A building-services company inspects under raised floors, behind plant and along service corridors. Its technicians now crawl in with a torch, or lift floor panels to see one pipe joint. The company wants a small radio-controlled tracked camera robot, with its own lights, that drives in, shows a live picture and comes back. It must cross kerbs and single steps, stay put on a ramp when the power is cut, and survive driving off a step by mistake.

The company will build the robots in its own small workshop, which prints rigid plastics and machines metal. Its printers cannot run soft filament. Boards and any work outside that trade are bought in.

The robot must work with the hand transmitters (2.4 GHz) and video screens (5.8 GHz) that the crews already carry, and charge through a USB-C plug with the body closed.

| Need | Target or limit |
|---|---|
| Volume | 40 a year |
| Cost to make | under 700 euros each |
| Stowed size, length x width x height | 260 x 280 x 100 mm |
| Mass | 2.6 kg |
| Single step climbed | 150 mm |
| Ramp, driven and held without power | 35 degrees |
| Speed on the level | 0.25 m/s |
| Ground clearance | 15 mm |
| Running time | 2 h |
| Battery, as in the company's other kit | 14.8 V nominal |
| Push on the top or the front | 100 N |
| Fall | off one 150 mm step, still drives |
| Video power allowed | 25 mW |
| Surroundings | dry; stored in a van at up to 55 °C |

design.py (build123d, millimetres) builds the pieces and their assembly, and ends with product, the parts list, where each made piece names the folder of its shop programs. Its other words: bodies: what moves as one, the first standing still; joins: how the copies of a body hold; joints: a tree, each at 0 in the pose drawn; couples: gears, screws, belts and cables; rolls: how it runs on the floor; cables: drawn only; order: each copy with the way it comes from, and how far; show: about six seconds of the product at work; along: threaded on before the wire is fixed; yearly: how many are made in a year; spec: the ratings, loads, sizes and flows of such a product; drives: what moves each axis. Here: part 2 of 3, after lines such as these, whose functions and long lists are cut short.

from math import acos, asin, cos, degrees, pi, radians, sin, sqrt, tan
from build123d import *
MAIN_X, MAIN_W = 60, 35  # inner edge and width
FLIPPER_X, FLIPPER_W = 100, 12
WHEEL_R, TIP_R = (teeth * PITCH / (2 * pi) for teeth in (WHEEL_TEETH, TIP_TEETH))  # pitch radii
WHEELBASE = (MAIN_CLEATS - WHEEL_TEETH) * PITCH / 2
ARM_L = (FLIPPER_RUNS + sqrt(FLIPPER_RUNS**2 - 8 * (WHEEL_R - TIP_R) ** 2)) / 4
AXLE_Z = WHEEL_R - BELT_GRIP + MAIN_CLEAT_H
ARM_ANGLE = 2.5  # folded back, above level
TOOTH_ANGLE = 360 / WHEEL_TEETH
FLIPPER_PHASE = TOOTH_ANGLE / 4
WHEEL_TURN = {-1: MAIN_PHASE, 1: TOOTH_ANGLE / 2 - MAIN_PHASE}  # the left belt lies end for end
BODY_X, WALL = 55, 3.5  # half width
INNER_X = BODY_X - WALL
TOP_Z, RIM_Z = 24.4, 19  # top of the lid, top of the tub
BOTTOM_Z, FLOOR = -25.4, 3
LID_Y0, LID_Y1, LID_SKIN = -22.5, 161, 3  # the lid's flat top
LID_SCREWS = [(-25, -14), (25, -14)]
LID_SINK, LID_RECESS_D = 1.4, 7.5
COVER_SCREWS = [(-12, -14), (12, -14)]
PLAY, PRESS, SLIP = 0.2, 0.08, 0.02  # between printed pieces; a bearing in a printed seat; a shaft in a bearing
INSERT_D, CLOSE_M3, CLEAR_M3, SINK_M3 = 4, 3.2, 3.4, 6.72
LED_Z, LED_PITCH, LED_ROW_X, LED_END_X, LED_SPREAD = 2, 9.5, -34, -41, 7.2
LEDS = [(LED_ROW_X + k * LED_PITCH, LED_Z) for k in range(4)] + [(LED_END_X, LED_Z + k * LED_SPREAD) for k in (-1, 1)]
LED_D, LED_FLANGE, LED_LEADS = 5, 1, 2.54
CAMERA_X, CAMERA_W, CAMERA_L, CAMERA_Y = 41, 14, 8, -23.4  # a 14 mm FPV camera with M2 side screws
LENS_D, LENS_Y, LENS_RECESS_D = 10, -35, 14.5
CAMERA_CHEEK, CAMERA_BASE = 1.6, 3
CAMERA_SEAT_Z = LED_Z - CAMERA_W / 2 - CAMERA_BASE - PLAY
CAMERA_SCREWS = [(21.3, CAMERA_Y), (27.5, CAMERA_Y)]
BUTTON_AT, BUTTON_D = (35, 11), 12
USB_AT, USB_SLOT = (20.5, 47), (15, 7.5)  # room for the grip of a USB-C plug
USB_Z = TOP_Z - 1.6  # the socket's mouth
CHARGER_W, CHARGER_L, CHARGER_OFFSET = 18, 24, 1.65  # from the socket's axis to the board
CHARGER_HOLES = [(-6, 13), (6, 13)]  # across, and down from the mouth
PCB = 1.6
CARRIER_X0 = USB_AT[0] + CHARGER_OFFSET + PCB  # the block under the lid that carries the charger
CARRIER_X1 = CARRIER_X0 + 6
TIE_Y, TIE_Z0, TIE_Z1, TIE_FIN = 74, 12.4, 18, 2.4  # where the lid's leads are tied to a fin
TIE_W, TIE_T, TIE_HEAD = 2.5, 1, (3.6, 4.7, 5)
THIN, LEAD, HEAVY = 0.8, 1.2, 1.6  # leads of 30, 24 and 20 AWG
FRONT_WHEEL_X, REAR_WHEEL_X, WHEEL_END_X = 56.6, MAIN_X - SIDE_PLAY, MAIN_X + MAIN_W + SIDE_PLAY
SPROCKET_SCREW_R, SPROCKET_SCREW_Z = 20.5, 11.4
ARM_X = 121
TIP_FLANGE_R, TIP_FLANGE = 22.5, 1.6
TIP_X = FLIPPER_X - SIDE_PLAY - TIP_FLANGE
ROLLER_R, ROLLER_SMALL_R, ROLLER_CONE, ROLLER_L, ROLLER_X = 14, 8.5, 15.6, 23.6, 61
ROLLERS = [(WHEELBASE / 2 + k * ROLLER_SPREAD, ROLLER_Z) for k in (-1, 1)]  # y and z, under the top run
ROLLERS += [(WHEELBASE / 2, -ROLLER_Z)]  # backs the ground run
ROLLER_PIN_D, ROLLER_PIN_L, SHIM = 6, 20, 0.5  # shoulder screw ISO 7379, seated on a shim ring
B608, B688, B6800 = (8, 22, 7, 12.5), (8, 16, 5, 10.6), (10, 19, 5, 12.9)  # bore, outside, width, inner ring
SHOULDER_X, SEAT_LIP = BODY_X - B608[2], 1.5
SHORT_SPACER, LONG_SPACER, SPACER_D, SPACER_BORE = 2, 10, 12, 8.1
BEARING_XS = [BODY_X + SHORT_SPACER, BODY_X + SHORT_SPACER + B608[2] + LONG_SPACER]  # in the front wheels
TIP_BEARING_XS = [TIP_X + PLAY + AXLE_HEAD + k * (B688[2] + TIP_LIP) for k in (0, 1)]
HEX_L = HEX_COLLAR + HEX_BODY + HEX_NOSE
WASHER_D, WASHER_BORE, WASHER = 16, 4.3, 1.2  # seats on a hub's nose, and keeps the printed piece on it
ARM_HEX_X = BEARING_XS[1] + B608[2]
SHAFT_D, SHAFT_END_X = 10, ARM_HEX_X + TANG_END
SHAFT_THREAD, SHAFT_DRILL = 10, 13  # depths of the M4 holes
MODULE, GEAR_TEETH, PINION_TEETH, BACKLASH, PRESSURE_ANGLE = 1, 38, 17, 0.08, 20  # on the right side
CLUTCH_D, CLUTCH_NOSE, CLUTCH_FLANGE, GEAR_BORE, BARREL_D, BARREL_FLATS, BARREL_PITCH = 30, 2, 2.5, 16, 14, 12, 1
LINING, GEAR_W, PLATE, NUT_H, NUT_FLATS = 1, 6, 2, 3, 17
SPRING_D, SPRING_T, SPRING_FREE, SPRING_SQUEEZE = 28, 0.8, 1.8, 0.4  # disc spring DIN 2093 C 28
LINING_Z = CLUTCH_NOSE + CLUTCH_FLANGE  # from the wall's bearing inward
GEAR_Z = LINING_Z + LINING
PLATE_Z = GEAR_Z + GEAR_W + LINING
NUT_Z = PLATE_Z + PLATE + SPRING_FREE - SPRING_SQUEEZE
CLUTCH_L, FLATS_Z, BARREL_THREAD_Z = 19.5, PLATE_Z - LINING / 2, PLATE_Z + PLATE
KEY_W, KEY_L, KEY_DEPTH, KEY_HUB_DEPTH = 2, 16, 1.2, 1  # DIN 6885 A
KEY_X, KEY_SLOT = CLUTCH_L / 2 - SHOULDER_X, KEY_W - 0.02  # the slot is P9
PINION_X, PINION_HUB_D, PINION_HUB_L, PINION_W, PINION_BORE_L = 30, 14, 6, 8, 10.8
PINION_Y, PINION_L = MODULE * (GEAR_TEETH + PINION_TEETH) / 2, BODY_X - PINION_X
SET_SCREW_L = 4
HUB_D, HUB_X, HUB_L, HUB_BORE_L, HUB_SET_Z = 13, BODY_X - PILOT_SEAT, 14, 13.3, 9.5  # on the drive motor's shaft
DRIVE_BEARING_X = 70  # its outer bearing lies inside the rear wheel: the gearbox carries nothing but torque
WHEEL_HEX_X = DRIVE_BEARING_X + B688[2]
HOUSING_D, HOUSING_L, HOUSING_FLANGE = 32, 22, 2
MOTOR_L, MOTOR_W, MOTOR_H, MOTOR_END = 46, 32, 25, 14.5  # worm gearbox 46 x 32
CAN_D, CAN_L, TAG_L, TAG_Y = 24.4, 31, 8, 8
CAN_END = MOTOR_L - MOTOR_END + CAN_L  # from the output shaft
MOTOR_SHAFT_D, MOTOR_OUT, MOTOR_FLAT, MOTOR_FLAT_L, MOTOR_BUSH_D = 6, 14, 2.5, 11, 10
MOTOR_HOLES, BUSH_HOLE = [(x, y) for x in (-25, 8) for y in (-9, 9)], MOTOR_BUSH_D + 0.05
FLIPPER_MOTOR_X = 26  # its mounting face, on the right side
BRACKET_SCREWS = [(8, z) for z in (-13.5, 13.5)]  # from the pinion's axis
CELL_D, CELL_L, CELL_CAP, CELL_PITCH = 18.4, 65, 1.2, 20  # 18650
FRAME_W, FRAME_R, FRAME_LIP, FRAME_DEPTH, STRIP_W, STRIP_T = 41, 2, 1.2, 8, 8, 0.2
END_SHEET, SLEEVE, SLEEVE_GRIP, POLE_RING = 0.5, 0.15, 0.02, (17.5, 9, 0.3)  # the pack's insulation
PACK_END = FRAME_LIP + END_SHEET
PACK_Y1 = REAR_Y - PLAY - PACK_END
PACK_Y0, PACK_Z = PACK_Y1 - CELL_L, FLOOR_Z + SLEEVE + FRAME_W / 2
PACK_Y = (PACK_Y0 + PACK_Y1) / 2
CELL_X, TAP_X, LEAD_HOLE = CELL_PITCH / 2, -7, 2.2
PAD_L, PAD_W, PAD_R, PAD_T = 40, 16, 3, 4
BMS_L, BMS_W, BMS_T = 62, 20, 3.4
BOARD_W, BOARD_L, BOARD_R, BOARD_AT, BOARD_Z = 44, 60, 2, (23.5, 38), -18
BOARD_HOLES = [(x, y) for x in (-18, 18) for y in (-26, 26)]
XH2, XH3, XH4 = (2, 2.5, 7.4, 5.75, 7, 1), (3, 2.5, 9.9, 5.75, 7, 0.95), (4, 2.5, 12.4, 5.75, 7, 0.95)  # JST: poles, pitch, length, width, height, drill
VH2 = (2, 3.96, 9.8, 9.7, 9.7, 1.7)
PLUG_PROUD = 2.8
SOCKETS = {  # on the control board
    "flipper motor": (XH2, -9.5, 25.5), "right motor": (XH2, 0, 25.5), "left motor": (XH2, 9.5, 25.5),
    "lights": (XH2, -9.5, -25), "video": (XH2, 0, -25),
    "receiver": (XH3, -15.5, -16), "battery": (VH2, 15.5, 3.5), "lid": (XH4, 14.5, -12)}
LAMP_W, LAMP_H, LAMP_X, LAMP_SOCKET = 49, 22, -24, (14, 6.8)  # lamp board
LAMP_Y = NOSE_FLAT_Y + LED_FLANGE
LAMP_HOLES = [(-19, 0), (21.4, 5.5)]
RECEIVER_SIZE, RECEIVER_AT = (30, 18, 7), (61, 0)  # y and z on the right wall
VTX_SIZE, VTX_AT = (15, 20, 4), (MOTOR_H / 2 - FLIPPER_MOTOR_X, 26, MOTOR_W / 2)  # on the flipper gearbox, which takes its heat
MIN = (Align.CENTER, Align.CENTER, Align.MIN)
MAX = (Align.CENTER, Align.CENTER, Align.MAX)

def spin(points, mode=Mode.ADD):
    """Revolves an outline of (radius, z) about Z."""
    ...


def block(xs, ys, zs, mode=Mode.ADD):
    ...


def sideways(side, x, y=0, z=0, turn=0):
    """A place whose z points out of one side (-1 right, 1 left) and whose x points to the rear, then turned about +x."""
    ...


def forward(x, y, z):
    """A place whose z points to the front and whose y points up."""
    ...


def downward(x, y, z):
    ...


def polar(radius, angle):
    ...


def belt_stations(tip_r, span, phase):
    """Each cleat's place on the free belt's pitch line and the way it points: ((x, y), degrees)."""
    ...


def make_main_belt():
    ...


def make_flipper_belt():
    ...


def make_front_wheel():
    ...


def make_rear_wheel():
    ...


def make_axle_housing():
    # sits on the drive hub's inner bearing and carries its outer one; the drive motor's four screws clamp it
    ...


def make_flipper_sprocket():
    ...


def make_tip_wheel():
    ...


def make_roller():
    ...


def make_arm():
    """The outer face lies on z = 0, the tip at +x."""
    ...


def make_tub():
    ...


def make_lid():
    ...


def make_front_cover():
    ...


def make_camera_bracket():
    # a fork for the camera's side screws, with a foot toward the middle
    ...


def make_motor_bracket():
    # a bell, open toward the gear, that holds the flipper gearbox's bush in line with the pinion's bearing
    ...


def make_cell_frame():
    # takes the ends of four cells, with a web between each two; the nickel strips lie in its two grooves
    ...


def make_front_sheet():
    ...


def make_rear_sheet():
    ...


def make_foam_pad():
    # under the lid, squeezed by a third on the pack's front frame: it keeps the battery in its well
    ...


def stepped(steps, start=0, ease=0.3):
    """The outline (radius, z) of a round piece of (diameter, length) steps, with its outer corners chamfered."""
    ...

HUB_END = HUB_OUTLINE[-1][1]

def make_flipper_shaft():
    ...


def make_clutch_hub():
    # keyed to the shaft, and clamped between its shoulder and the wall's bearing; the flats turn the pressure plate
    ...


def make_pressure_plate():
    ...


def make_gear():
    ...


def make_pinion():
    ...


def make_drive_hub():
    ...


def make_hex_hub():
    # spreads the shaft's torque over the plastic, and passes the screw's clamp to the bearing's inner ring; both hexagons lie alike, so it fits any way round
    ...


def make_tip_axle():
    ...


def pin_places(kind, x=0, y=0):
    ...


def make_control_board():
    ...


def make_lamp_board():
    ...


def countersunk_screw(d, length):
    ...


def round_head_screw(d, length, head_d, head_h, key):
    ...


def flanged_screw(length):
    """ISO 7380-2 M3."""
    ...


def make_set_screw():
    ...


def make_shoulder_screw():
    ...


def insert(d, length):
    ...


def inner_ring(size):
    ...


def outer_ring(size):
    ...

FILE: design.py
def ring(outside, inside, height):
    with BuildPart() as part:
        Cylinder(outside / 2, height, align=MIN)
        Cylinder(inside / 2, height, align=MIN, mode=Mode.SUBTRACT)
    return part.part


def make_disc_spring():
    """As the nut squeezes it."""
    inside, height = (BARREL_D + PLAY) / 2, SPRING_FREE - SPRING_SQUEEZE
    with BuildPart() as spring:
        spin([(SPRING_D / 2, 0), (SPRING_D / 2, SPRING_T), (inside, height), (inside, height - SPRING_T)])
    return spring.part


def thin_nut(flats, d, height):
    with BuildPart() as nut:
        with BuildSketch():
            RegularPolygon(flats / 2, 6, major_radius=False)
            Circle(d / 2, mode=Mode.SUBTRACT)
        extrude(amount=height)
    return nut.part


def make_pack_sleeve():
    """Shrunk round the frames and the protection board."""
    half, board = FRAME_W / 2, FRAME_W / 2 + BMS_T
    with BuildSketch() as pack:
        RectangleRounded(FRAME_W, FRAME_W, FRAME_R)
        Polygon((half, -BMS_W / 2 - BMS_T), (board, -BMS_W / 2), (board, BMS_W / 2), (half, BMS_W / 2 + BMS_T), align=None)
    with BuildPart() as sleeve:
        with BuildSketch():
            offset(pack.sketch, SLEEVE - SLEEVE_GRIP)
            offset(pack.sketch, -SLEEVE_GRIP, mode=Mode.SUBTRACT)
        extrude(amount=CELL_L / 2 + PACK_END, both=True)
    return sleeve.part


def make_cable_tie():
    """Drawn shut round the lid's fin and four leads."""
    width, height = TIE_FIN + LEAD, TIE_Z1 - TIE_Z0
    with BuildPart() as tie:
        with BuildSketch(Plane.XZ):
            RectangleRounded(width + 2 * TIE_T, height + 2 * TIE_T, TIE_T)
            Rectangle(width, height, mode=Mode.SUBTRACT)
        extrude(amount=TIE_W / 2, both=True)
        with Locations((-(width + TIE_HEAD[0]) / 2, 0, 0)):
            Box(*TIE_HEAD)
    return tie.part


def make_key():
    with BuildPart() as key:
        with BuildSketch():
            SlotOverall(KEY_L, KEY_W)
        extrude(amount=KEY_W)
        chamfer(key.edges().group_by(Axis.Z)[0] + key.edges().group_by(Axis.Z)[-1], 0.2)
    return key.part


def make_gearbox():
    with BuildPart() as gearbox:
        block((MOTOR_END - MOTOR_L, MOTOR_END), (-MOTOR_W / 2, MOTOR_W / 2), (-MOTOR_H, 0))
        fillet(gearbox.edges().filter_by(Axis.Z), 3)
        Cylinder(MOTOR_BUSH_D / 2, 0.8, align=MIN)
        Cylinder(MOTOR_SHAFT_D / 2 + 0.05, 2 * MOTOR_H, mode=Mode.SUBTRACT)
        with Locations(*MOTOR_HOLES):
            Cylinder(1.5, 5, align=MAX, mode=Mode.SUBTRACT)
    return gearbox.part


def make_motor_can():
    with BuildPart() as can:
        with Locations(sideways(1, -CAN_END, 0, -MOTOR_H / 2)):
            Cylinder(CAN_D / 2, CAN_L, align=MIN)
            fillet(can.faces().sort_by(Axis.X)[0].edges(), 1.5)
            Cylinder(4.9, 2.4, align=MAX)  # rear bearing
    return can.part


def make_motor_tags():
    with BuildPart() as tags:
        with Locations(*[(-CAN_END - TAG_L / 2, way * TAG_Y, -MOTOR_H / 2) for way in (-1, 1)]):
            Box(TAG_L, 0.5, 2.8)
    return tags.part


def make_motor_shaft():
    with BuildPart() as shaft:
        spin(stepped([(MOTOR_SHAFT_D, MOTOR_H + MOTOR_OUT)], -MOTOR_H))
        block((MOTOR_FLAT, MOTOR_SHAFT_D), (-3, 3), (MOTOR_OUT - MOTOR_FLAT_L, MOTOR_OUT), Mode.SUBTRACT)
    return shaft.part


def make_cell():
    r = CELL_D / 2
    with BuildPart() as cell:
        spin([(0, 0), (r - 0.4, 0), (r, 0.5), (r, CELL_L - CELL_CAP - 0.5), (r - 0.4, CELL_L - CELL_CAP), (3.3, CELL_L - CELL_CAP), (3.3, CELL_L), (0, CELL_L)])
    return cell.part


def strip(length):
    with BuildPart() as part:
        Box(length, STRIP_W, STRIP_T, align=MAX)
    return part.part


def module(length, width, height, chips):
    """A small bought circuit board with (x, y, length, width) parts on its top."""
    with BuildPart() as part:
        Box(length, width, PCB, align=MIN)
        for x, y, chip_l, chip_w in chips:
            with Locations((x, y, PCB)):
                Box(chip_l, chip_w, height - PCB, align=MIN)
    return part.part


def make_video_transmitter():
    with BuildPart() as transmitter:
        add(module(*VTX_SIZE, [(0, 0, 11, 10)]))
        with Locations(sideways(-1, 5, 2, 2.8)):
            Cylinder(0.9, 32, align=MIN)  # whip aerial
    return transmitter.part


def make_receiver():
    with BuildPart() as receiver:
        Box(*RECEIVER_SIZE, align=MIN)
        fillet(receiver.edges().filter_by(Axis.Z), 2)
        chamfer(receiver.faces().sort_by(Axis.Z)[-1].edges(), 0.6)
    return receiver.part


def make_charger():
    """The socket's mouth lies at the origin and faces up."""
    with BuildPart() as charger:
        block((CHARGER_OFFSET, CHARGER_OFFSET + PCB), (-CHARGER_W / 2, CHARGER_W / 2), (-CHARGER_L, -1.7))
        block((CHARGER_OFFSET - 4, CHARGER_OFFSET), (-3.2, 3.2), (-19, -12.6))  # choke
        with Locations(*[sideways(1, CHARGER_OFFSET, y, -z) for y, z in CHARGER_HOLES]):
            Cylinder(1.25, PCB, align=MIN, mode=Mode.SUBTRACT)
    return charger.part


def make_usb_socket():
    with BuildPart() as socket:  # USB Type-C receptacle
        with BuildSketch():
            SlotOverall(9, 2 * CHARGER_OFFSET, rotation=90)
        extrude(amount=-7.4)
        block((0, CHARGER_OFFSET), (-4.5, 4.5), (-7.4, -2))
        with BuildSketch():
            SlotOverall(8.34, 2.56, rotation=90)
        extrude(amount=-6.2, mode=Mode.SUBTRACT)
        block((-0.35, 0.35), (-3.35, 3.35), (-6.2, -1))
    return socket.part


def make_camera():
    front = CAMERA_Y - LENS_Y
    with BuildPart() as camera:
        Box(CAMERA_W, CAMERA_W, CAMERA_L)
        fillet(camera.edges().filter_by(Axis.Z), 1.5)
        spin([(0, 0), (LENS_D / 2, 0), (LENS_D / 2, front - 0.4), (LENS_D / 2 - 0.4, front), (4, front), (4, front - 0.5), (2.5, front - 0.5), (2.5, front - 1.5), (0, front - 1.5)])
        with Locations(*[sideways(side, CAMERA_W / 2) for side in (-1, 1)]):
            Cylinder(1, 3, align=MAX, mode=Mode.SUBTRACT)
    return camera.part


def make_lens():
    with BuildPart() as lens:
        Cylinder(2.5, 1.6, align=MIN)
        fillet(lens.faces().sort_by(Axis.Z)[-1].edges(), 1)
    return lens.part


def make_led():
    with BuildPart() as led:
        Cylinder(LED_D / 2, 6.1, align=MIN)
        with Locations((0, 0, 6.1)):
            Sphere(LED_D / 2)
        Cylinder(2.9, LED_FLANGE, align=MIN)
        with GridLocations(LED_LEADS, 0, 2, 1):
            Box(0.5, 0.5, 4, align=MAX)
    return led.part


def make_button_body():
    with BuildPart() as body:
        spin([(0, -18), (5, -18), (5, -12), (BUTTON_D / 2, -12), (BUTTON_D / 2, 0), (7.5, 0), (7.2, 0.6), (4.1, 0.6), (4.1, -6), (0, -6)])
        with Locations((-2.5, 0, -18), (2.5, 0, -18)):
            Box(0.5, 2.8, 5, align=MAX)
    return body.part


def make_button_cap():
    with BuildPart() as cap:
        spin([(0, -5.9), (4, -5.9), (4, 0.7), (5.75, 0.7), (5.75, 3), (0, 3)])
        fillet(cap.faces().sort_by(Axis.Z)[-1].edges(), 0.8)
    return cap.part


def make_button_nut():
    return thin_nut(14, BUTTON_D, -3)


def jst_socket(kind):
    _, _, length, width, height, drill = kind
    with BuildPart() as socket:
        Box(length, width, height, align=MIN)
        block((0.8 - length / 2, length / 2 - 0.8), (0.8 - width / 2, width / 2 - 0.8), (2, height), Mode.SUBTRACT)
        block((-1, 1), (0, width / 2), (3.5, height), Mode.SUBTRACT)  # keyway
        with Locations(*pin_places(kind)):
            Box(0.64 * drill, 0.64 * drill, PCB + 0.8, align=MAX)
    return socket.part


def jst_plug(kind):
    _, _, length, width, height, _ = kind
    with BuildPart() as plug:
        block((0.85 - length / 2, length / 2 - 0.85), (0.85 - width / 2, width / 2 - 0.85), (2, height))
        block((-length / 2, length / 2), (0.85 - width / 2, width / 2 - 0.85), (height + 0.5, height + PLUG_PROUD))  # grip
        block((0.85 - length / 2, length / 2 - 0.85), (0.85 - width / 2, width / 2 - 0.85), (height, height + 0.5))
        block((-0.9, 0.9), (0, width / 2), (3.7, height))  # key
    return plug.part


# ================================================================ assembly
SIDES = (-1, 1)  # right, left
AXLES = Pos(0, 0, AXLE_Z)
TIP_Y, TIP_Z = polar(ARM_L, ARM_ANGLE)
TIP_TURN = ARM_ANGLE + max(belt_stations(TIP_R, ARM_L, FLIPPER_PHASE - ARM_ANGLE))[1]
PINION_TURN = (9 * 360 - ARM_ANGLE * GEAR_TEETH) / PINION_TEETH  # in mesh, with its set screw toward the bell's open side
BUTTON_TRAVEL = 1.5

if __name__ == "__main__":
    def front(side, x, turn=0):
        return AXLES * sideways(side, x, 0, 0, turn)

    def rear(side, x):
        return AXLES * sideways(side, x, WHEELBASE, 0, WHEEL_TURN[side] + TOOTH_ANGLE / 2)

    def tip(side, x, turn=0):
        return AXLES * sideways(side, x, TIP_Y, TIP_Z, turn)

    def circle_of(radius, z):
        return [Pos(*polar(radius, 45 + 90 * k), z) for k in range(4)]

    motors = [AXLES * sideways(side, INNER_X, WHEELBASE) for side in SIDES] + [AXLES * sideways(-1, FLIPPER_MOTOR_X, PINION_Y, 0, 180)]
    rollers = [AXLES * sideways(side, ROLLER_X, y, z) for side in SIDES for y, z in ROLLERS]
    shaft_at, clutch_at = front(1, 0, ARM_ANGLE), front(1, -SHOULDER_X, ARM_ANGLE)
    pinion_at = AXLES * sideways(-1, PINION_X, PINION_Y, 0, PINION_TURN)
    wall_bearings = [front(side, SHOULDER_X) for side in SIDES]
    wheel_bearings = [front(side, x) for side in SIDES for x in BEARING_XS]
    tip_bearings = [tip(side, x) for side in SIDES for x in TIP_BEARING_XS]
    housings = [AXLES * sideways(side, BODY_X, WHEELBASE) for side in SIDES]
    pinion_bearing = AXLES * sideways(-1, SHOULDER_X, PINION_Y)
    bracket_screws = [AXLES * sideways(-1, BODY_X, PINION_Y + y, z) for y, z in BRACKET_SCREWS]
    hex_hubs = [front(side, ARM_HEX_X, ARM_ANGLE) for side in SIDES] + [rear(side, WHEEL_HEX_X) for side in SIDES]
    board_at = AXLES * Pos(*BOARD_AT, BOARD_Z)
    lamp_at = AXLES * Pos(LAMP_X, LAMP_Y, LED_Z) * Rot(-90, 0, 0)
    camera_at = AXLES * forward(CAMERA_X, CAMERA_Y, LED_Z)
    button_at, charger_at = AXLES * Pos(*BUTTON_AT, TOP_Z), AXLES * Pos(*USB_AT, USB_Z)
    pack_front = AXLES * Pos(0, PACK_Y0, PACK_Z) * Rot(-90, 0, 0)
    pack_rear = AXLES * forward(0, PACK_Y1, PACK_Z)
    cells = [end * Pos(k * CELL_X, -k * CELL_X) for end, k in ((pack_front, 1), (pack_rear, -1), (pack_front, -1), (pack_rear, 1))]
    sockets = {kind: [board_at * Pos(x, y, PCB) for k, x, y in SOCKETS.values() if k == kind] for kind in (XH2, XH3, XH4, VH2)}
    sockets[XH2].append(lamp_at * Pos(*LAMP_SOCKET, PCB))

    main_belt, flipper_belt, arm, roller = make_main_belt(), make_flipper_belt(), make_arm(), make_roller()
    front_wheel, rear_wheel, sprocket, tip_wheel = make_front_wheel(), make_rear_wheel(), make_flipper_sprocket(), make_tip_wheel()
    hub, hex_hub, housing, tip_axle = make_drive_hub(), make_hex_hub(), make_axle_housing(), make_tip_axle()
    short_spacer, long_spacer = (ring(SPACER_D, SPACER_BORE, length) for length in (SHORT_SPACER, LONG_SPACER))
    shim, washer, lining, pole_ring = ring(10, 5, SHIM), ring(WASHER_D, WASHER_BORE, WASHER), ring(CLUTCH_D, GEAR_BORE + PLAY, LINING), ring(*POLE_RING)
    gearbox, can, tags, motor_shaft = make_gearbox(), make_motor_can(), make_motor_tags(), make_motor_shaft()
    cell, cell_frame, link, tab = make_cell(), make_cell_frame(), strip(CELL_PITCH + STRIP_W), strip(STRIP_W)
    inner, outer = ({size: part(size) for size in (B608, B688, B6800)} for part in (inner_ring, outer_ring))
    socket, plug = ({kind: part(kind) for kind in sockets} for part in (jst_socket, jst_plug))
    m3x10, m3x12, m3x16 = (countersunk_screw(3, length) for length in (10, 12, 16))
    button_m3, button_m4 = {length: round_head_screw(3, length, 5.7, 1.65, 2) for length in (6, 8)}, round_head_screw(4, 10, 7.6, 2.2, 2.5)
    flanged = {length: flanged_screw(length) for length in (8, 10, 30)}
    pan_m2, tapping = round_head_screw(2, 4, 4, 1.6, 1.3), round_head_screw(2.2, 6.5, 4.2, 1.8, 1.3)
    set_screw, shoulder_screw, insert_m3, insert_m5, led = make_set_screw(), make_shoulder_screw(), insert(3, 5), insert(5, 9), make_led()

    assembly = Compound(children=[
        AXLES * make_tub(),  # Tub-1
        AXLES * make_lid(),  # Lid-1
        AXLES * make_front_cover(),  # Front cover-1
        AXLES * make_camera_bracket(),  # Camera bracket-1
        AXLES * make_motor_bracket(),  # Motor bracket-1
        front(1, -MAIN_X - MAIN_W) * main_belt,  # Main belt-1
        AXLES * sideways(-1, -MAIN_X - MAIN_W, WHEELBASE, 0, 180) * main_belt,  # Main belt-2
        *[front(1, x, ARM_ANGLE) * flipper_belt for x in (-FLIPPER_X - FLIPPER_W, FLIPPER_X)],  # Flipper belt
        *[rear(side, REAR_WHEEL_X) * rear_wheel for side in SIDES],  # Rear wheel
        *[rear(side, HUB_X) * hub for side in SIDES],  # Drive hub
        *[at * housing for at in housings],  # Axle housing
        *[at * hex_hub for at in hex_hubs],  # Hex hub
        *[front(side, FRONT_WHEEL_X, WHEEL_TURN[side]) * front_wheel for side in SIDES],  # Front wheel
        *[front(side, WHEEL_END_X, WHEEL_TURN[side]) * sprocket for side in SIDES],  # Flipper sprocket
        *[front(side, ARM_X, ARM_ANGLE) * arm for side in SIDES],  # Arm
        *[tip(side, TIP_X + TIP_FLANGE, TIP_TURN) * tip_wheel for side in SIDES],  # Tip wheel
        *[tip(side, TIP_BEARING_XS[0]) * tip_axle for side in SIDES],  # Tip axle
        *[at * Pos(0, 0, PLAY) * roller for at in rollers],  # Roller
        shaft_at * make_flipper_shaft(),  # Flipper shaft-1
        shaft_at * Pos(B608[0] / 2 - KEY_DEPTH, 0, KEY_X) * Rot(0, 90, 0) * make_key(),  # Key-1
        clutch_at * make_clutch_hub(),  # Clutch hub-1
        *[clutch_at * Pos(0, 0, z) * lining for z in (LINING_Z, PLATE_Z - LINING)],  # Friction washer
        clutch_at * Pos(0, 0, GEAR_Z) * make_gear(),  # Gear-1
        clutch_at * Pos(0, 0, PLATE_Z) * make_pressure_plate(),  # Pressure plate-1
        clutch_at * Pos(0, 0, PLATE_Z + PLATE) * make_disc_spring(),  # Disc spring-1
        clutch_at * Pos(0, 0, NUT_Z) * Rot(0, 0, 30) * thin_nut(NUT_FLATS, BARREL_D, NUT_H),  # Clutch nut-1
        pinion_at * make_pinion(),  # Pinion-1
        *[front(side, BODY_X) * short_spacer for side in SIDES],  # Short spacer
        *[front(side, BEARING_XS[1] - LONG_SPACER) * long_spacer for side in SIDES],  # Long spacer
        *[at * inner[B608] for at in wall_bearings + wheel_bearings],  # Main bearing inner ring
        *[at * outer[B608] for at in wall_bearings + wheel_bearings],  # Main bearing outer ring
        *[at * inner[B688] for at in tip_bearings],  # Tip bearing inner ring
        *[at * outer[B688] for at in tip_bearings],  # Tip bearing outer ring
        *[rear(side, DRIVE_BEARING_X) * inner[B688] for side in SIDES],  # Drive bearing inner ring
        *[rear(side, DRIVE_BEARING_X) * outer[B688] for side in SIDES],  # Drive bearing outer ring
        *[rear(side, HUB_X) * inner[B6800] for side in SIDES],  # Hub bearing inner ring
        *[rear(side, HUB_X) * outer[B6800] for side in SIDES],  # Hub bearing outer ring
        pinion_bearing * inner[B608],  # Pinion bearing inner ring-1
        pinion_bearing * outer[B608],  # Pinion bearing outer ring-1
        *[at * gearbox for at in motors[:2]],  # Drive gearbox
        *[at * can for at in motors[:2]],  # Drive motor
        *[at * tags for at in motors[:2]],  # Drive motor tags
        *[rear(side, INNER_X) * motor_shaft for side in SIDES],  # Drive motor shaft
        motors[2] * gearbox,  # Flipper gearbox-1
        motors[2] * can,  # Flipper motor-1
        motors[2] * tags,  # Flipper motor tags-1
        pinion_at * Pos(0, 0, FLIPPER_MOTOR_X - PINION_X) * motor_shaft,  # Flipper motor shaft-1
        *[at * cell for at in cells],  # Cell
        *[at * Pos(0, 0, CELL_L - CELL_CAP) * pole_ring for at in cells],  # Pole ring
        *[at * cell_frame for at in (pack_front * Rot(0, 0, 90), pack_rear)],  # Cell frame
        *[at * link for at in (pack_front * Pos(-CELL_X, 0) * Rot(0, 0, 90), pack_rear * Pos(0, CELL_X), pack_rear * Pos(0, -CELL_X))],  # Cell link
        *[pack_front * Pos(CELL_X, y) * tab for y in (-CELL_X, CELL_X)],  # Cell tab
        pack_front * Pos(0, 0, -PACK_END) * make_front_sheet(),  # Front sheet-1
        pack_rear * Pos(0, 0, -PACK_END) * make_rear_sheet(),  # Rear sheet-1
        pack_front * Pos(0, 0, CELL_L / 2) * make_pack_sleeve(),  # Pack sleeve-1
        AXLES * sideways(1, FRAME_W / 2, PACK_Y, PACK_Z) * module(BMS_L, BMS_W, BMS_T, [(x, y, 6, 5) for x in (-18, -9, 0, 9, 18) for y in (-4, 4)]),  # Protection board-1
        AXLES * Pos(0, PACK_Y0 + PAD_W / 2 - PACK_END, TOP_Z - LID_SKIN - PAD_T) * make_foam_pad(),  # Foam pad-1
        board_at * make_control_board(),  # Control board-1
        lamp_at * make_lamp_board(),  # Lamp board-1
        *[at * socket[XH2] for at in sockets[XH2]],  # XH socket
        *[at * plug[XH2] for at in sockets[XH2]],  # XH plug
        sockets[VH2][0] * socket[VH2],  # VH socket-1
        sockets[VH2][0] * plug[VH2],  # VH plug-1
        sockets[XH4][0] * socket[XH4],  # Lid socket-1
        sockets[XH4][0] * plug[XH4],  # Lid plug-1
        AXLES * Pos(CARRIER_X1 + (LEAD - TIE_FIN) / 2, TIE_Y, (TIE_Z0 + TIE_Z1) / 2) * make_cable_tie(),  # Cable tie-1
        sockets[XH3][0] * socket[XH3],  # Receiver socket-1
        sockets[XH3][0] * plug[XH3],  # Receiver plug-1
        *[AXLES * forward(x, LAMP_Y, z) * led for x, z in LEDS],  # LED
        camera_at * make_camera(),  # Camera-1
        camera_at * Pos(0, 0, CAMERA_Y - LENS_Y - 1.5) * make_lens(),  # Camera lens-1
        AXLES * Pos(VTX_AT) * Rot(0, 0, 90) * make_video_transmitter(),  # Video transmitter-1
        AXLES * sideways(1, -INNER_X, *RECEIVER_AT) * make_receiver(),  # Receiver-1
        charger_at * make_charger(),  # Charger-1
        charger_at * make_usb_socket(),  # Charging socket-1
        button_at * make_button_body(),  # Power switch-1
        button_at * make_button_cap(),  # Power button-1
        button_at * Pos(0, 0, -LID_SKIN) * make_button_nut(),  # Power switch nut-1
        *[motors[2] * Pos(x, y, WALL) * flanged[8] for x, y in MOTOR_HOLES],  # Motor screw
        *[at * Pos(x, y, HOUSING_FLANGE) * flanged[10] for at in housings for x, y in MOTOR_HOLES[:2]],  # Flange screw
        *[at * Pos(x, y, HOUSING_L) * flanged[30] for at in housings for x, y in MOTOR_HOLES[2:]],  # Housing screw
        *[at * flanged[8] for at in bracket_screws],  # Bracket screw
        *[AXLES * downward(x, y, BOTTOM_Z) * m3x12 for x, y in COVER_SCREWS],  # Cover screw
        *[AXLES * Pos(x, y, TOP_Z - LID_SINK - (LID_RECESS_D - SINK_M3) / 2) * m3x10 for x, y in LID_SCREWS],  # Lid screw
        *[at * Pos(0, 0, HEX_L) * washer for at in hex_hubs],  # Hub washer
        *[at * Pos(0, 0, HEX_L + WASHER) * button_m4 for at in hex_hubs[2:]],  # Wheel screw
        *[front(side, WHEEL_END_X, WHEEL_TURN[side]) * at * m3x16 for side in SIDES for at in circle_of(SPROCKET_SCREW_R, SPROCKET_SCREW_Z)],  # Sprocket screw
        *[at * Pos(0, 0, HEX_L + WASHER) * button_m4 for at in hex_hubs[:2]],  # Arm screw
        *[tip(side, ARM_X) * button_m3[8] for side in SIDES],  # Tip screw
        *[at * shoulder_screw for at in rollers],  # Roller screw
        *[at * Pos(0, 0, -SHIM) * shim for at in rollers],  # Roller shim
        *[rear(side, HUB_X) * sideways(1, MOTOR_FLAT + SET_SCREW_L, 0, HUB_SET_Z) * set_screw for side in SIDES],  # Set screw
        pinion_at * sideways(1, MOTOR_FLAT + SET_SCREW_L, 0, PINION_HUB_L / 2) * set_screw,  # Set screw-3
        *[board_at * Pos(x, y, PCB) * button_m3[6] for x, y in BOARD_HOLES],  # Board screw
        *[AXLES * Pos(x, y, CAMERA_SEAT_Z + CAMERA_BASE) * button_m3[8] for x, y in CAMERA_SCREWS],  # Camera bracket screw
        *[camera_at * sideways(side, CAMERA_W / 2 + CAMERA_CHEEK) * pan_m2 for side in SIDES],  # Camera screw
        *[charger_at * sideways(-1, -CHARGER_OFFSET, y, -z) * tapping for y, z in CHARGER_HOLES],  # Charger screw
        *[lamp_at * Pos(x, y, PCB) * tapping for x, y in LAMP_HOLES],  # Lamp screw
        *[AXLES * Pos(x, y, RIM_Z) * insert_m3 for x, y in LID_SCREWS],  # Insert
        *[board_at * Pos(x, y) * insert_m3 for x, y in BOARD_HOLES],  # Insert
        *[at * Pos(0, 0, -WALL) * insert_m3 for at in bracket_screws],  # Insert
        *[AXLES * downward(x, y, -RIM_Z) * insert_m3 for x, y in COVER_SCREWS],  # Insert
        *[AXLES * Pos(x, y, CAMERA_SEAT_Z) * insert_m3 for x, y in CAMERA_SCREWS],  # Insert
        *[front(side, WHEEL_END_X, WHEEL_TURN[side]) * at * insert_m3 for side in SIDES for at in circle_of(SPROCKET_SCREW_R, 0)],  # Insert
        *[at * Pos(0, 0, -SHIM) * insert_m5 for at in rollers],  # Roller insert
    ])


# ================================================================ product
def copies(piece, *numbers):
    return [f"{piece}-{n}" for n in numbers]


def span(piece, first, last):
    return copies(piece, *range(first, last + 1))


def made(name, material, finish, **more):
    return {name: {"folder": name.lower().replace(" ", "_"), "material": material, "finish": finish, **more}}


def unit(bought, parts):
    return {name: {"bought": bought, "material": material, "finish": finish, "grams": grams} for name, (material, finish, grams) in parts.items()}


def thread(d, pitch, start, end, male=False):
    return {"male": male, "d": d, "pitch": pitch, "from": start, "to": end}

def flanged_m3(name, length, grams):
    parts = unit(f"flanged button head screw M3 x {length}, ISO 7380-2, 10.9", {name: ("alloy steel 10.9", "blackened steel", grams)})
    parts[name]["threads"] = [thread(3, 0.5, [0, 0, 0], [0, 0, -length], True)]
    return parts


def gearmotor(name, rating):
    parts = unit(f"worm gear motor 12 V {rating}, 46 x 32, shaft 6 mm", {
        f"{name} gearbox": ("zinc alloy", "zinc alloy", 95), f"{name} motor": ("nickel steel", "nickel", 52),
        f"{name} motor tags": ("brass", "brass", 0.22), f"{name} motor shaft": ("steel", "steel", 8.6)})
    parts[f"{name} gearbox"]["threads"] = [thread(3, 0.5, [x, y, 0], [x, y, -5]) for x, y in MOTOR_HOLES]
    return parts


BLACK, TURNING_STEEL = "#1d1d1c plastic", "free-cutting steel 11SMnPb30"
pieces = {
    **made("Tub", "PETG", BLACK), **made("Lid", "PETG", "#2b2a29 plastic"), **made("Front cover", "PETG", BLACK),
    **made("Camera bracket", "PETG", BLACK), **made("Motor bracket", "PETG", BLACK), **made("Cell frame", "PETG", BLACK), **made("Axle housing", "PETG", BLACK),
    **made("Main belt", "rubber", "#24231f rubber"), **made("Flipper belt", "rubber", "#24231f rubber"),
    **made("Rear wheel", "PETG", BLACK), **made("Front wheel", "PETG", BLACK), **made("Flipper sprocket", "PETG", BLACK),
    **made("Arm", "PETG", "#c3c5c6 plastic"), **made("Tip wheel", "PETG", "#e0382a plastic"), **made("Roller", "PETG", "#8a8662 plastic"),
    **made("Foam pad", "foam", "dark grey foam"), **made("Front sheet", "card", "card"), **made("Rear sheet", "card", "card"),
    **made("Flipper shaft", "steel C45", "blackened steel", threads=[thread(4, 0.7, [0, 0, k * SHAFT_END_X], [0, 0, k * (SHAFT_END_X - SHAFT_THREAD)]) for k in SIDES]),
    **made("Clutch hub", TURNING_STEEL, "blackened steel", threads=[thread(BARREL_D, BARREL_PITCH, [0, 0, CLUTCH_L], [0, 0, BARREL_THREAD_Z], True)]),
    **made("Gear", "steel C45", "blackened steel"), **made("Pressure plate", "stainless steel 304", "stainless steel"),
    **made("Pinion", "steel C45", "blackened steel", threads=[thread(4, 0.7, [PINION_HUB_D / 2, 0, PINION_HUB_L / 2], [MOTOR_SHAFT_D / 2, 0, PINION_HUB_L / 2])]),
    **made("Drive hub", TURNING_STEEL, "blackened steel", threads=[
        thread(4, 0.7, [0, 0, HUB_END], [0, 0, HUB_END - SHAFT_THREAD]), thread(4, 0.7, [HUB_D / 2, 0, HUB_SET_Z], [MOTOR_SHAFT_D / 2, 0, HUB_SET_Z])]),
    **made("Hex hub", "aluminium 6061-T6", "aluminium"), **made("Tip axle", TURNING_STEEL, "blackened steel"),
    **made("Control board", "FR4", "green"), **made("Lamp board", "FR4", "green"),
    **gearmotor("Drive", "40 rpm, 0.4 N m"), **gearmotor("Flipper", "10 rpm, 1 N m"),
    **{f"{name} bearing {part} ring": {"bought": f"BEARING {size}"}
       for name, size in (("Main", 608), ("Tip", 688), ("Drive", 688), ("Hub", 6800), ("Pinion", 608)) for part in ("inner", "outer")},
    **unit("aluminium bearing spacer 8.1 x 12, 2 long", {"Short spacer": ("aluminium 6061-T6", "aluminium", 0.33)}),
    **unit("aluminium bearing spacer 8.1 x 12, 10 long", {"Long spacer": ("aluminium 6061-T6", "aluminium", 1.7)}),
    **unit("friction washer 30 x 16.2 x 1, resin-bonded lining", {"Friction washer": ("phenolic laminate", "#5a4632 plastic", 0.8)}),
    **unit("disc spring DIN 2093 C, 28 x 14.2 x 0.8, 1.8 high unloaded, 800 N", {"Disc spring": ("spring steel 51CrV4", "phosphated, dark grey", 2.9)}),
    **unit("hex lock nut M14x1, 17 across flats, 3 high", {"Clutch nut": ("brass", "nickel", 2.5)}),
    **unit("large or penny washer M4, 16 x 1.2, zinc steel", {"Hub washer": ("steel DC01", "zinc steel", 1.8)}),
    **flanged_m3("Motor screw", 8, 0.7), **flanged_m3("Bracket screw", 8, 0.7), **flanged_m3("Flange screw", 10, 0.8), **flanged_m3("Housing screw", 30, 1.8),
    **unit("fish-paper insulating ring 17.5 x 9 x 0.3, self-adhesive", {"Pole ring": ("card", "card", 0.06)}),
    **unit("PVC heat-shrink sleeve 90 flat, 68 long, as shrunk", {"Pack sleeve": ("PVC", "#2f6fd0 plastic", 2.3)}),
    **unit("shim ring 5 x 10 x 0.5, steel, DIN 988", {"Roller shim": ("steel DC01", "steel", 0.23)}),
    **unit("nylon cable tie, 2.5 wide, drawn shut on a flat bundle", {"Cable tie": ("pa66", "natural white nylon", 0.3)}),
    **unit("parallel key DIN6885 A 2 x 2 x 16, steel C45", {"Key": ("steel C45", "bright steel", 0.49)}),
    **unit("shoulder screw 6 x 20, M5, ISO 7379, 12.9", {"Roller screw": ("alloy steel 12.9", "blackened steel", 8.2)}),
    **unit("lithium-ion cell 18650, 3.7 V 2800 mAh", {"Cell": ("steel DC01", "#3f7fbf paint", 45)}),
    **unit("nickel-plated battery strip 8 x 0.2, 28 long", {"Cell link": ("steel DC01", "nickel", 0.35)}),
    **unit("nickel-plated battery strip 8 x 0.2, 8 long", {"Cell tab": ("steel DC01", "nickel", 0.1)}),
    **unit("lithium protection board (BMS) 4S 14.8 V 10 A, balancing, with NTC thermistor", {"Protection board": ("FR4", "#1f6b3a plastic", 7)}),
    **unit("USB-C step-up charger module, 5 V 1 A in, 16.8 V 0.27 A out", {"Charger": ("FR4", "#1b1b20 plastic", 3), "Charging socket": ("stainless steel 304", "stainless steel", 1)}),
    **unit("RC receiver 2.4 GHz, 8 channels, built-in aerial, serial output with failsafe, 5 V 0.05 A", {"Receiver": ("ABS", "#33363a plastic", 6)}),
    **unit("video transmitter 5.8 GHz 25 mW, 7 to 26 V 0.1 A, with 5 V camera output", {"Video transmitter": ("FR4", "#27408b plastic", 3)}),
    **unit("FPV camera 14 x 14, 5 V 0.11 A", {"Camera": ("ABS", "black plastic", 3.3), "Camera lens": ("glass", "#12161f paint", 0.2)}),
    "LED": {"bought": "LED 5", "finish": "clear"},
    **unit("latching push button switch 12 mm, red, 2 A 36 V", {
        "Power switch": ("PA6", "black plastic", 3), "Power button": ("ABS", "#e0382a plastic", 0.6), "Power switch nut": ("nickel brass", "nickel", 1)}),
    **unit("connector JST XH, 2 poles, 3 A", {"XH socket": ("PA6", "white plastic", 0.25), "XH plug": ("PA6", "white plastic", 0.2)}),
    **unit("connector JST XH, 3 poles, 3 A", {"Receiver socket": ("PA6", "white plastic", 0.3), "Receiver plug": ("PA6", "white plastic", 0.3)}),
    **unit("connector JST XH, 4 poles, 3 A", {"Lid socket": ("PA6", "white plastic", 0.4), "Lid plug": ("PA6", "white plastic", 0.4)}),
    **unit("connector JST VH, 2 poles, 10 A", {"VH socket": ("PA6", "white plastic", 0.8), "VH plug": ("PA6", "white plastic", 0.8)}),
    **{name: {"bought": size} for name, size in {
        "Cover screw": "ISO10642 M3x12", "Wheel screw": "ISO7380 M4x10", "Arm screw": "ISO7380 M4x10", "Lamp screw": "TAPPING 2.2x6.5",
        "Sprocket screw": "ISO10642 M3x16", "Set screw": "ISO4026 M4x4", "Board screw": "ISO7380 M3x6",
        "Camera bracket screw": "ISO7380 M3x8", "Camera screw": "ISO7045 M2x4", "Charger screw": "TAPPING 2.2x6.5",
        "Insert": "INSERT M3x5", "Roller insert": "INSERT M5x9"}.items()},
    "Lid screw": {"bought": "ISO10642 M3x10", "finish": "blackened steel"},
    "Tip screw": {"bought": "ISO7380 M3x8", "finish": "stainless steel"},
}
pieces["Roller screw"]["threads"] = [thread(5, 0.8, [0, 0, -2.4], [0, 0, -9.5], True)]
pieces["Clutch nut"]["threads"] = [thread(BARREL_D, BARREL_PITCH, [0, 0, 0], [0, 0, NUT_H])]
pieces["Camera"]["threads"] = [thread(2, 0.4, [k * CAMERA_W / 2, 0, 0], [k * (CAMERA_W / 2 - 3), 0, 0]) for k in SIDES]
pieces["Power switch"]["threads"] = [thread(BUTTON_D, 0.75, [0, 0, 0], [0, 0, -12], True)]
pieces["Power switch nut"]["threads"] = [thread(BUTTON_D, 0.75, [0, 0, 0], [0, 0, -3])]

bodies = {
    "frame": ["Tub-1"],
    "flippers": ["Flipper shaft-1", "Key-1", "Clutch hub-1", "Gear-1", "Pressure plate-1", "Disc spring-1", "Clutch nut-1",
                 *span("Main bearing inner ring", 1, 6), *span("Tip bearing inner ring", 1, 4),
                 *(copy for piece in ("Friction washer", "Arm", "Hex hub", "Hub washer", "Arm screw", "Short spacer", "Long spacer", "Tip axle", "Tip screw", "Flipper belt")
                   for copy in span(piece, 1, 2))],
    "pinion": ["Pinion-1", "Flipper motor shaft-1", "Set screw-3", "Pinion bearing inner ring-1"],
    "button": ["Power button-1"],
}


def hinge(name, on, moves, x, y, z=0):
    return {"name": name, "type": "hinge", "on": on, "moves": moves, "at": [x, y, AXLE_Z + z], "axis": [1, 0, 0]}


def put(*names, way=(0, 0, 1), travel=60):
    return {"put": list(names), "from": list(way), "travel": travel}


joints = [
    hinge("flippers", "frame", "flippers", 0, 0),
    hinge("flipper motor", "frame", "pinion", -PINION_X, PINION_Y),
    {"name": "power", "type": "slide", "on": "frame", "moves": "button", "at": [*BUTTON_AT, AXLE_Z + TOP_Z], "axis": [0, 0, 1], "range": [0, BUTTON_TRAVEL],
     "holds_by": ["Power button-1", "Power switch-1"]},
]
couples = [{"follows": "flipper motor", "drive": "flippers", "ratio": -GEAR_TEETH / PINION_TEETH, "between": ["Pinion-1", "Gear-1"]}]
# 1 N m through 17:38 teeth at 95%. Speeds are without load, and a fifth less at rated torque.
# Both kinds of motor give their rated torque at 0.3 A, and the drivers limit them to twice that; the clutch holds the flippers to their peak under any blow.
drives = [{"joint": "flippers", "by": ["Flipper gearbox-1", "Flipper motor shaft-1"], "rated": 2.1, "peak": 4.2, "speed": 60 * PINION_TEETH / GEAR_TEETH}]
BOARD_SOCKETS = [*span("XH socket", 1, 5), "VH socket-1", "Lid socket-1", "Receiver socket-1"]
# Receiver, protection board and foam pad stick by foam tape, the video transmitter by thermal tape
# Screws in whatever turns, the clutch's nut, and the screws of motors and rollers go in with medium threadlocker, which has no join of its own
joins = [
    *([copy, "Tub-1", "press"] for copy in [
        *span("Insert", 1, 6), *span("Roller insert", 1, 6), *span("Main bearing outer ring", 1, 2), *span("Hub bearing outer ring", 1, 2), "Pinion bearing outer ring-1"]),
    *([copy, "Motor bracket-1", "press"] for copy in span("Insert", 7, 8)),
    *([copy, "Front cover-1", "press"] for copy in span("Insert", 9, 12)),
    ["Key-1", "Flipper shaft-1", "press"],
    *([copy, "Control board-1", "solder"] for copy in BOARD_SOCKETS),
    *([copy, "Lamp board-1", "solder"] for copy in ["XH socket-6", *span("LED", 1, 6)]),
    ["Video transmitter-1", "Flipper gearbox-1", "glue"], ["Receiver-1", "Tub-1", "glue"], ["Foam pad-1", "Lid-1", "glue"], ["Cable tie-1", "Lid-1", "tie"],
    *([copy, frame, "glue"] for frame in span("Cell frame", 1, 2) for copy in ["Protection board-1", *span("Cell", 1, 4)]),
    *([f"Cell link-{link}", f"Cell-{n}", "weld"] for link, cells in ((1, (2, 3)), (2, (1, 2)), (3, (3, 4))) for n in cells),
    ["Cell tab-1", "Cell-1", "weld"], ["Cell tab-2", "Cell-4", "weld"],
    *([f"Pole ring-{n}", f"Cell-{n}", "glue"] for n in range(1, 5)),
    ["Front sheet-1", "Cell frame-1", "glue"], ["Rear sheet-1", "Cell frame-2", "glue"],
    *(["Pack sleeve-1", frame, "press"] for frame in span("Cell frame", 1, 2)),  # shrunk on
]


def bearing(name, k):
    return [f"{name} bearing {part} ring-{k}" for part in ("inner", "outer")]


def hub_screw(name, screw, washer, out):
    """A hub's screw goes in with its washer on it."""
    return [{"group": name, "steps": [{"put": [screw]}, put(washer, way=[-k for k in out], travel=15)]}, put(f"@{name}", way=out)]


fit_motors, fit_tracks, fit_arms = [], [], []
for n, (side, hand) in enumerate(zip(SIDES, ("right", "left")), 1):
    out, inward, main_x = (side, 0, 0), (-side, 0, 0), side * (MAIN_X + MAIN_W / 2)
    pair, three, four = (range(k * (n - 1) + 1, k * n + 1) for k in (2, 3, 4))
    wheel_inserts, wheel_rings = copies("Insert", *(12 + k for k in four)), [2 + k for k in pair]
    bodies[f"{hand} rear wheel"] = [f"{piece}-{n}" for piece in (
        "Rear wheel", "Wheel screw", "Drive hub", "Drive bearing inner ring", "Hub bearing inner ring", "Drive motor shaft", "Set screw")] + [f"Hex hub-{2 + n}", f"Hub washer-{2 + n}"]
    bodies[f"{hand} front wheel"] = [f"Front wheel-{n}", f"Flipper sprocket-{n}", *copies("Sprocket screw", *four), *wheel_inserts, *copies("Main bearing outer ring", *wheel_rings)]
    bodies[f"{hand} tip wheel"] = [f"Tip wheel-{n}", *copies("Tip bearing outer ring", *pair)]
    joints += [hinge(f"{hand} track", "frame", f"{hand} rear wheel", main_x, WHEELBASE), hinge(f"{hand} front wheel", "frame", f"{hand} front wheel", main_x, 0),
               hinge(f"{hand} tip wheel", "flippers", f"{hand} tip wheel", side * (FLIPPER_X + FLIPPER_W / 2), TIP_Y, TIP_Z)]
    for k, (y, z) in zip(three, ROLLERS):
        bodies[f"roller {k}"] = [f"Roller-{k}"]
        joints.append(hinge(f"roller {k}", "frame", f"roller {k}", main_x, y, z))
        couples.append({"follows": f"roller {k}", "drive": f"{hand} track", "between": [f"Roller-{k}", f"Rear wheel-{n}"], "belt": f"Main belt-{n}"})
    couples += [
        {"follows": f"{hand} front wheel", "drive": f"{hand} track", "between": [f"Front wheel-{n}", f"Rear wheel-{n}"], "belt": f"Main belt-{n}"},
        # a tip wheel also turns when its arm swings
        {"follows": f"{hand} tip wheel", "drive": f"{hand} front wheel", "between": [f"Tip wheel-{n}", f"Flipper sprocket-{n}"], "belt": f"Flipper belt-{n}"}]
    drives.append({"joint": f"{hand} track", "by": [f"Drive gearbox-{n}", f"Drive motor shaft-{n}"], "rated": 0.4, "peak": 0.8, "speed": 240})  # 0.14 m/s
    joins += [[copy, f"Front wheel-{n}", "press"] for copy in wheel_inserts + copies("Main bearing outer ring", *wheel_rings)]
    joins += [[copy, f"Tip wheel-{n}", "press"] for copy in copies("Tip bearing outer ring", *pair)]
    joins += [[f"Drive bearing outer ring-{n}", f"Axle housing-{n}", "press"], [f"Tip axle-{n}", f"Arm-{n}", "press"]]
    joins += [[f"Hex hub-{n}", f"Arm-{n}", "glue"], [f"Hex hub-{2 + n}", f"Rear wheel-{n}", "glue"]]

    set_way = (0, *polar(1, WHEEL_TURN[side] + TOOTH_ANGLE / 2))
    fit_motors += [
        put(*bearing("Hub", n), way=out, travel=10),
        {"put": [f"Drive {part}-{n}" for part in ("gearbox", "motor", "motor tags", "motor shaft")], "path": [[-side * 15, 0, 0], [0, 0, 60]]},
        put(f"Drive hub-{n}", way=out, travel=20), put(f"Set screw-{n}", way=set_way, travel=12),  # tightened in the open, with the hub home on its bearing
        {"group": f"{hand} housing", "steps": [{"put": [f"Axle housing-{n}"]}, put(*bearing("Drive", n), way=inward, travel=25)]},
        put(f"@{hand} housing", way=out), put(*copies("Flange screw", *pair), *copies("Housing screw", *pair), way=out)]
    fit_tracks += [
        put(f"Short spacer-{n}", way=out),
        {"group": f"{hand} driver", "steps": [{"put": [f"Rear wheel-{n}"]}, put(f"Hex hub-{2 + n}", way=inward)]},
        {"group": f"{hand} idler", "steps": [
            {"put": [f"Front wheel-{n}"]}, put(*wheel_inserts, way=out, travel=10), put(*bearing("Main", wheel_rings[0]), way=inward, travel=10),
            put(f"Long spacer-{n}", way=out), put(*bearing("Main", wheel_rings[1]), way=out)]},
        {"group": f"{hand} main track", "steps": [{"put": [f"@{hand} driver"]}, put(f"@{hand} idler", way=out), {"put": [f"Main belt-{n}"], "in_place": "wound"}]},
        put(f"@{hand} main track", way=out), *hub_screw(f"{hand} wheel screw", f"Wheel screw-{n}", f"Hub washer-{2 + n}", out),
        *({"group": f"carrier {k}", "steps": [{"put": [f"Roller screw-{k}"]}, put(f"Roller-{k}", way=inward), put(f"Roller shim-{k}", way=inward, travel=15)]} for k in three),
        *(put(f"@carrier {k}", way=out) for k in three),
        put(f"Flipper sprocket-{n}", way=out), put(*copies("Sprocket screw", *four), way=out)]
    fit_arms += [
        {"group": f"{hand} tip", "steps": [
            {"put": [f"Tip wheel-{n}"]}, put(*bearing("Tip", pair[0]), way=inward, travel=20), put(*bearing("Tip", pair[1]), way=out, travel=20), put(f"Tip axle-{n}", way=inward)]},
        {"group": f"{hand} arm", "steps": [{"put": [f"Arm-{n}"]}, put(f"Hex hub-{n}", way=inward), put(f"@{hand} tip", way=inward), put(f"Tip screw-{n}", way=out, travel=20)]},
        put(f"@{hand} arm", way=out), *hub_screw(f"{hand} arm screw", f"Arm screw-{n}", f"Hub washer-{n}", out),
        {"put": [f"Flipper belt-{n}"], "in_place": "wound"}]

LEFT, RIGHT, AHEAD, BEHIND, BELOW = (1, 0, 0), (-1, 0, 0), (0, -1, 0), (0, 1, 0), (0, 0, -1)
order = [
    {"put": ["Tub-1"]}, put(*span("Insert", 1, 6)), put(*span("Roller insert", 1, 3), way=RIGHT, travel=12), put(*span("Roller insert", 4, 6), way=LEFT, travel=12),
    {"put": ["Receiver-1"], "path": [[3, 0, 0], [0, 0, 60]]}, *fit_motors,
    {"group": "clutch", "steps": [  # its nut is set on the bench, against a torque wrench
        {"put": ["Clutch hub-1"]}, *(put(copy, way=LEFT, travel=20) for copy in ("Friction washer-1", "Gear-1", "Friction washer-2", "Pressure plate-1", "Disc spring-1", "Clutch nut-1"))]},
    put(*bearing("Main", 1), way=RIGHT), {"put": ["@clutch"], "path": [[1.8, 0, 0], [0, 0, 60]]},
    {"group": "shaft", "steps": [{"put": ["Flipper shaft-1"]}, put("Key-1", way=(0, *polar(1, ARM_ANGLE)), travel=8)]},
    put("@shaft", way=LEFT, travel=160), put(*bearing("Main", 2), way=LEFT),  # hub and bearing guide it before the key's round end enters
    {"group": "flipper drive", "steps": [  # the motor is run on the bench until its flat faces the bell's open side
        {"put": ["Motor bracket-1"]}, put(*span("Insert", 7, 8), way=RIGHT, travel=10),
        put(*(f"Flipper {part}-1" for part in ("gearbox", "motor", "motor tags", "motor shaft")), way=LEFT),
        put(*span("Motor screw", 1, 4), way=RIGHT, travel=35), put("Pinion-1", way=RIGHT, travel=30), put("Set screw-3", way=(0, *polar(1, PINION_TURN)), travel=12)]},
    {"put": ["@flipper drive"], "path": [[8, 0, 0], [0, 0, 60]]}, put(*bearing("Pinion", 1), way=RIGHT, travel=10), put(*span("Bracket screw", 1, 2), way=RIGHT, travel=15),
    {"group": "controller", "steps": [{"put": ["Control board-1"]}, put(*BOARD_SOCKETS, travel=10)]},
    put("@controller"), put(*span("Board screw", 1, 4)),
    *({"group": f"cell {n}", "steps": [{"put": [f"Cell-{n}"]}, put(f"Pole ring-{n}", way=BEHIND if n % 2 else AHEAD, travel=10)]} for n in range(1, 5)),
    {"group": "battery", "steps": [
        {"put": ["Cell frame-1"]}, *(put(f"@cell {n}", way=BEHIND, travel=20) for n in range(1, 5)), put("Cell frame-2", way=BEHIND, travel=20),
        put("Cell link-1", *span("Cell tab", 1, 2), way=AHEAD, travel=10), put(*span("Cell link", 2, 3), way=BEHIND, travel=10),
        put("Protection board-1", way=LEFT, travel=10), put("Front sheet-1", way=AHEAD, travel=10), put("Rear sheet-1", way=BEHIND, travel=10),
        put("Pack sleeve-1", way=BEHIND, travel=75)]},
    put("@battery"), put("Video transmitter-1", travel=20),
    {"group": "lamps", "steps": [{"put": ["Lamp board-1"]}, put(*span("LED", 1, 6), way=AHEAD, travel=10), put("XH socket-6", way=BEHIND, travel=10), put("XH plug-6", way=BEHIND, travel=15)]},
    {"group": "camera", "steps": [{"put": ["Camera bracket-1"]}, put("Camera-1", "Camera lens-1", travel=20), put("Camera screw-1", way=RIGHT, travel=8), put("Camera screw-2", way=LEFT, travel=8)]},
    {"group": "nose", "steps": [
        {"put": ["Front cover-1"]}, put(*span("Insert", 9, 10), way=BELOW, travel=10), put(*span("Insert", 11, 12), travel=40),
        put("@lamps", way=BEHIND, travel=30), put(*span("Lamp screw", 1, 2), way=BEHIND, travel=20), put("@camera", way=BEHIND, travel=30), put(*span("Camera bracket screw", 1, 2), travel=40)]},
    put("@nose", way=AHEAD, travel=30), put(*span("Cover screw", 1, 2), way=BELOW, travel=15),
    *fit_tracks, *fit_arms,
    {"group": "lid", "steps": [
        {"put": ["Lid-1"]}, put("Power switch-1", "Power button-1", travel=30), put("Power switch nut-1", way=BELOW, travel=30),
        put("Charger-1", "Charging socket-1", way=BELOW, travel=30), put(*span("Charger screw", 1, 2), way=RIGHT, travel=10),
        {"put": ["Cable tie-1"], "in_place": "tied"}, put("Foam pad-1", way=BELOW, travel=20)]},
    put(*span("XH plug", 1, 5), "VH plug-1", "Lid plug-1", "Receiver plug-1"),
    {"put": ["@lid"], "path": [[0, -7, 5.5], [0, 0, 40]]}, put(*span("Lid screw", 1, 2), travel=20),
]


def wire(d, colour, *corners):
    """A lead inside the body: straight runs between corners, each bent to 3.3 diameters."""
    corners = [Vector(x, y, AXLE_Z + z) for x, y, z in corners]
    ways = [(b - a).normalized() for a, b in zip(corners, corners[1:])]
    through = [(corners[0], ways[0])]
    for corner, before, after in zip(corners[1:], ways, ways[1:]):
        run = 3.3 * d * tan(radians(before.get_angle(after)) / 2)
        through += [(corner - before * run, before), (corner + after * run, after)]
    return {"d": d, "finish": f"{colour} plastic", "through": [["frame", list(at), list(way)] for at, way in through + [(corners[-1], ways[-1])]]}


def pole(socket, number, z):
    """A lead's first two corners: where it leaves its plug on the control board, and straight above at z."""
    kind, *at = SOCKETS[socket]
    x, y = (a + b for a, b in zip(BOARD_AT, pin_places(kind, *at)[number - 1]))
    return (x, y, BOARD_Z + PCB + kind[4] + PLUG_PROUD), (x, y, z)


def lid_lead(number, colour, *end):
    """One of the four leads to the lid: a loop that lets the lid be laid aside, the tie, then on to its terminal."""
    z = TIE_Z0 + 1.4 * number - 0.6
    x, (turn_y, end_x, end_y, end_z) = CARRIER_X1 + LEAD / 2, end
    return wire(LEAD, colour, *pole("lid", number, z), (44, 95, z), (x, 95, z), (x, turn_y, z), (x, turn_y, end_z), (end_x, end_y, end_z))


TAG_X, DRIVE_TAG_Y = INNER_X - MOTOR_H / 2, WHEELBASE - CAN_END - TAG_L + 2
FLIPPER_TAG = (MOTOR_H / 2 - FLIPPER_MOTOR_X + 1.4, PINION_Y + CAN_END + TAG_L - 3)
BMS_X, BMS_FRONT, BMS_REAR = FRAME_W / 2 + PCB, PACK_Y0 + 6, PACK_Y1 - 6
LAMP_PLUG = (LAMP_X + LAMP_SOCKET[0], LAMP_Y + PCB + XH2[4] + PLUG_PROUD, LED_Z - LAMP_SOCKET[1])
VTX_Y, VTX_Z, POLES = VTX_AT[1] - VTX_SIZE[0] / 2 + 1.6, VTX_AT[2] + PCB + LEAD / 2, ((1, "red"), (2, "black"))
# Rails
#   Pack, 14.8 V (16.8 full): four cells in series, 10 A protection board, battery plug, 3 A fuse. The charger feeds it through the lid plug, 0.27 A.
#   Main, 14.8 V, 2 A peak: from the fuse through the lid plug and the red button, which also is the stop: it cuts all three drives.
#   Receiver, 5 V 0.06 A: LM78M05 on the control board. Logic, 3.3 V 0.01 A: MCP1700 behind it. Camera, 5 V 0.11 A: from the video transmitter.
# Loads
#   Right, left and flipper motor, 0.58 A peak each: a DRV8871 each, its own two-pole plug and pair of leads.
#   Lamps, 2 x 19 mA on a full pack: transistor Q1, lights plug, lamp board. Video transmitter with camera, 0.15 A: transistor Q2, video plug.
#   Receiver: 5 V rail, and its 3.3 V serial line to the ATtiny1614 on the logic rail, in three leads. The worms are the brakes; there are no encoders.
# The ATtiny's firmware, which holds the motors to 12 V and stops them when the signal is lost, is left out
cables = [  # all inside the body
    wire(LEAD, "red", *pole("left motor", 1, TAG_Y), (TAG_X - 1.4, DRIVE_TAG_Y, TAG_Y)),
    wire(LEAD, "black", *pole("left motor", 2, 1), (TAG_X, DRIVE_TAG_Y, 1), (TAG_X, DRIVE_TAG_Y, 0.25 - TAG_Y)),
    wire(LEAD, "red", *pole("right motor", 1, 15), (-TAG_X, DRIVE_TAG_Y, 15), (-TAG_X, DRIVE_TAG_Y, TAG_Y + 0.25)),
    wire(LEAD, "black", *pole("right motor", 2, 16.5), (-31, DRIVE_TAG_Y + 1, 16.5), (-31, DRIVE_TAG_Y + 1, -TAG_Y), (1.4 - TAG_X, DRIVE_TAG_Y + 1, -TAG_Y)),
    wire(LEAD, "red", *pole("flipper motor", 1, TAG_Y), (2, FLIPPER_TAG[1], TAG_Y), (*FLIPPER_TAG, TAG_Y)),
    wire(LEAD, "black", *pole("flipper motor", 2, 0), (2, FLIPPER_TAG[1], -TAG_Y), (*FLIPPER_TAG, -TAG_Y)),
    *(wire(HEAVY, colour, (CELL_X, PACK_Y0 - STRIP_T, PACK_Z + z), (CELL_X, 93, PACK_Z + z), (BMS_X + HEAVY / 2, 93, PACK_Z + 0.85 * z), (BMS_X + HEAVY / 2, BMS_FRONT, PACK_Z + 0.85 * z))
      for colour, z in (("black", CELL_X), ("red", -CELL_X))),  # the pack's two ends
    wire(THIN, "white", (TAP_X, PACK_Y0 - STRIP_T, PACK_Z), (TAP_X, 97, PACK_Z), (BMS_X + THIN / 2, 97, PACK_Z), (BMS_X + THIN / 2, BMS_FRONT, PACK_Z)),  # balancing taps
    *(wire(THIN, "white", (CELL_X, PACK_Y1 + 0.6, PACK_Z + z), (BMS_X + THIN / 2, PACK_Y1 + 0.6, PACK_Z + z), (BMS_X + THIN / 2, BMS_REAR, PACK_Z + z)) for z in (-8, 8)),
    wire(HEAVY, "red", *pole("battery", 1, 6), (37, 55, 6), (28.2, 63.5, 6), (BMS_X + HEAVY / 2, 78, 1.5), (BMS_X + HEAVY / 2, BMS_FRONT, 1.5)),
    wire(HEAVY, "black", *pole("battery", 2, 3.5), (41, 55, 3.5), (28.2, 62.5, 3), (BMS_X + HEAVY / 2, 80, -6.5), (BMS_X + HEAVY / 2, BMS_FRONT, -6.5)),
    lid_lead(1, "black", 36, CARRIER_X0, 43, 3.5), lid_lead(2, "red", 34.4, CARRIER_X0, 43, 1.5),  # charger
    lid_lead(3, "red", 23.5, BUTTON_AT[0] + 2.5, BUTTON_AT[1] + 1.4, 4.5), lid_lead(4, "red", 21.3, BUTTON_AT[0] - 2.5, BUTTON_AT[1] + 1.4, 2.6),  # button
    *(wire(LEAD, colour, *pole("lights", n, 9), (x, -10.5, 9), (x, -10.5, LAMP_PLUG[2]), (x, *LAMP_PLUG[1:]))
      for (n, colour), (x, _) in zip(POLES, pin_places(XH2, LAMP_PLUG[0]))),
    wire(LEAD, "red", *pole("video", 1, VTX_Z), (-5, 13, VTX_Z), (-5, VTX_Y, VTX_Z)),
    wire(LEAD, "black", *pole("video", 2, 19.9), (-7.3, 10.5, 19.9), (-7.3, VTX_Y, VTX_Z)),
    wire(1.4, "black", (CAMERA_X, CAMERA_Y + CAMERA_L / 2, 5), (CAMERA_X, -13.5, 5), (CAMERA_X, -13.5, 15), (30, 0, 15), (-11.5, 2, VTX_Z + 0.1), (-11.5, VTX_Y, VTX_Z + 0.1)),  # three cores, plugged into the camera
    *(wire(LEAD, colour, *pole("receiver", n, 18.5), (3 + 2.5 * n, 48 + 3 * n, 18.5), (-46.5, 48 + 3 * n, 18.5), (-46.5, 48 + 3 * n, RECEIVER_AT[1] + RECEIVER_SIZE[1] / 2))
      for n, colour in (*POLES, (3, "white"))),
]
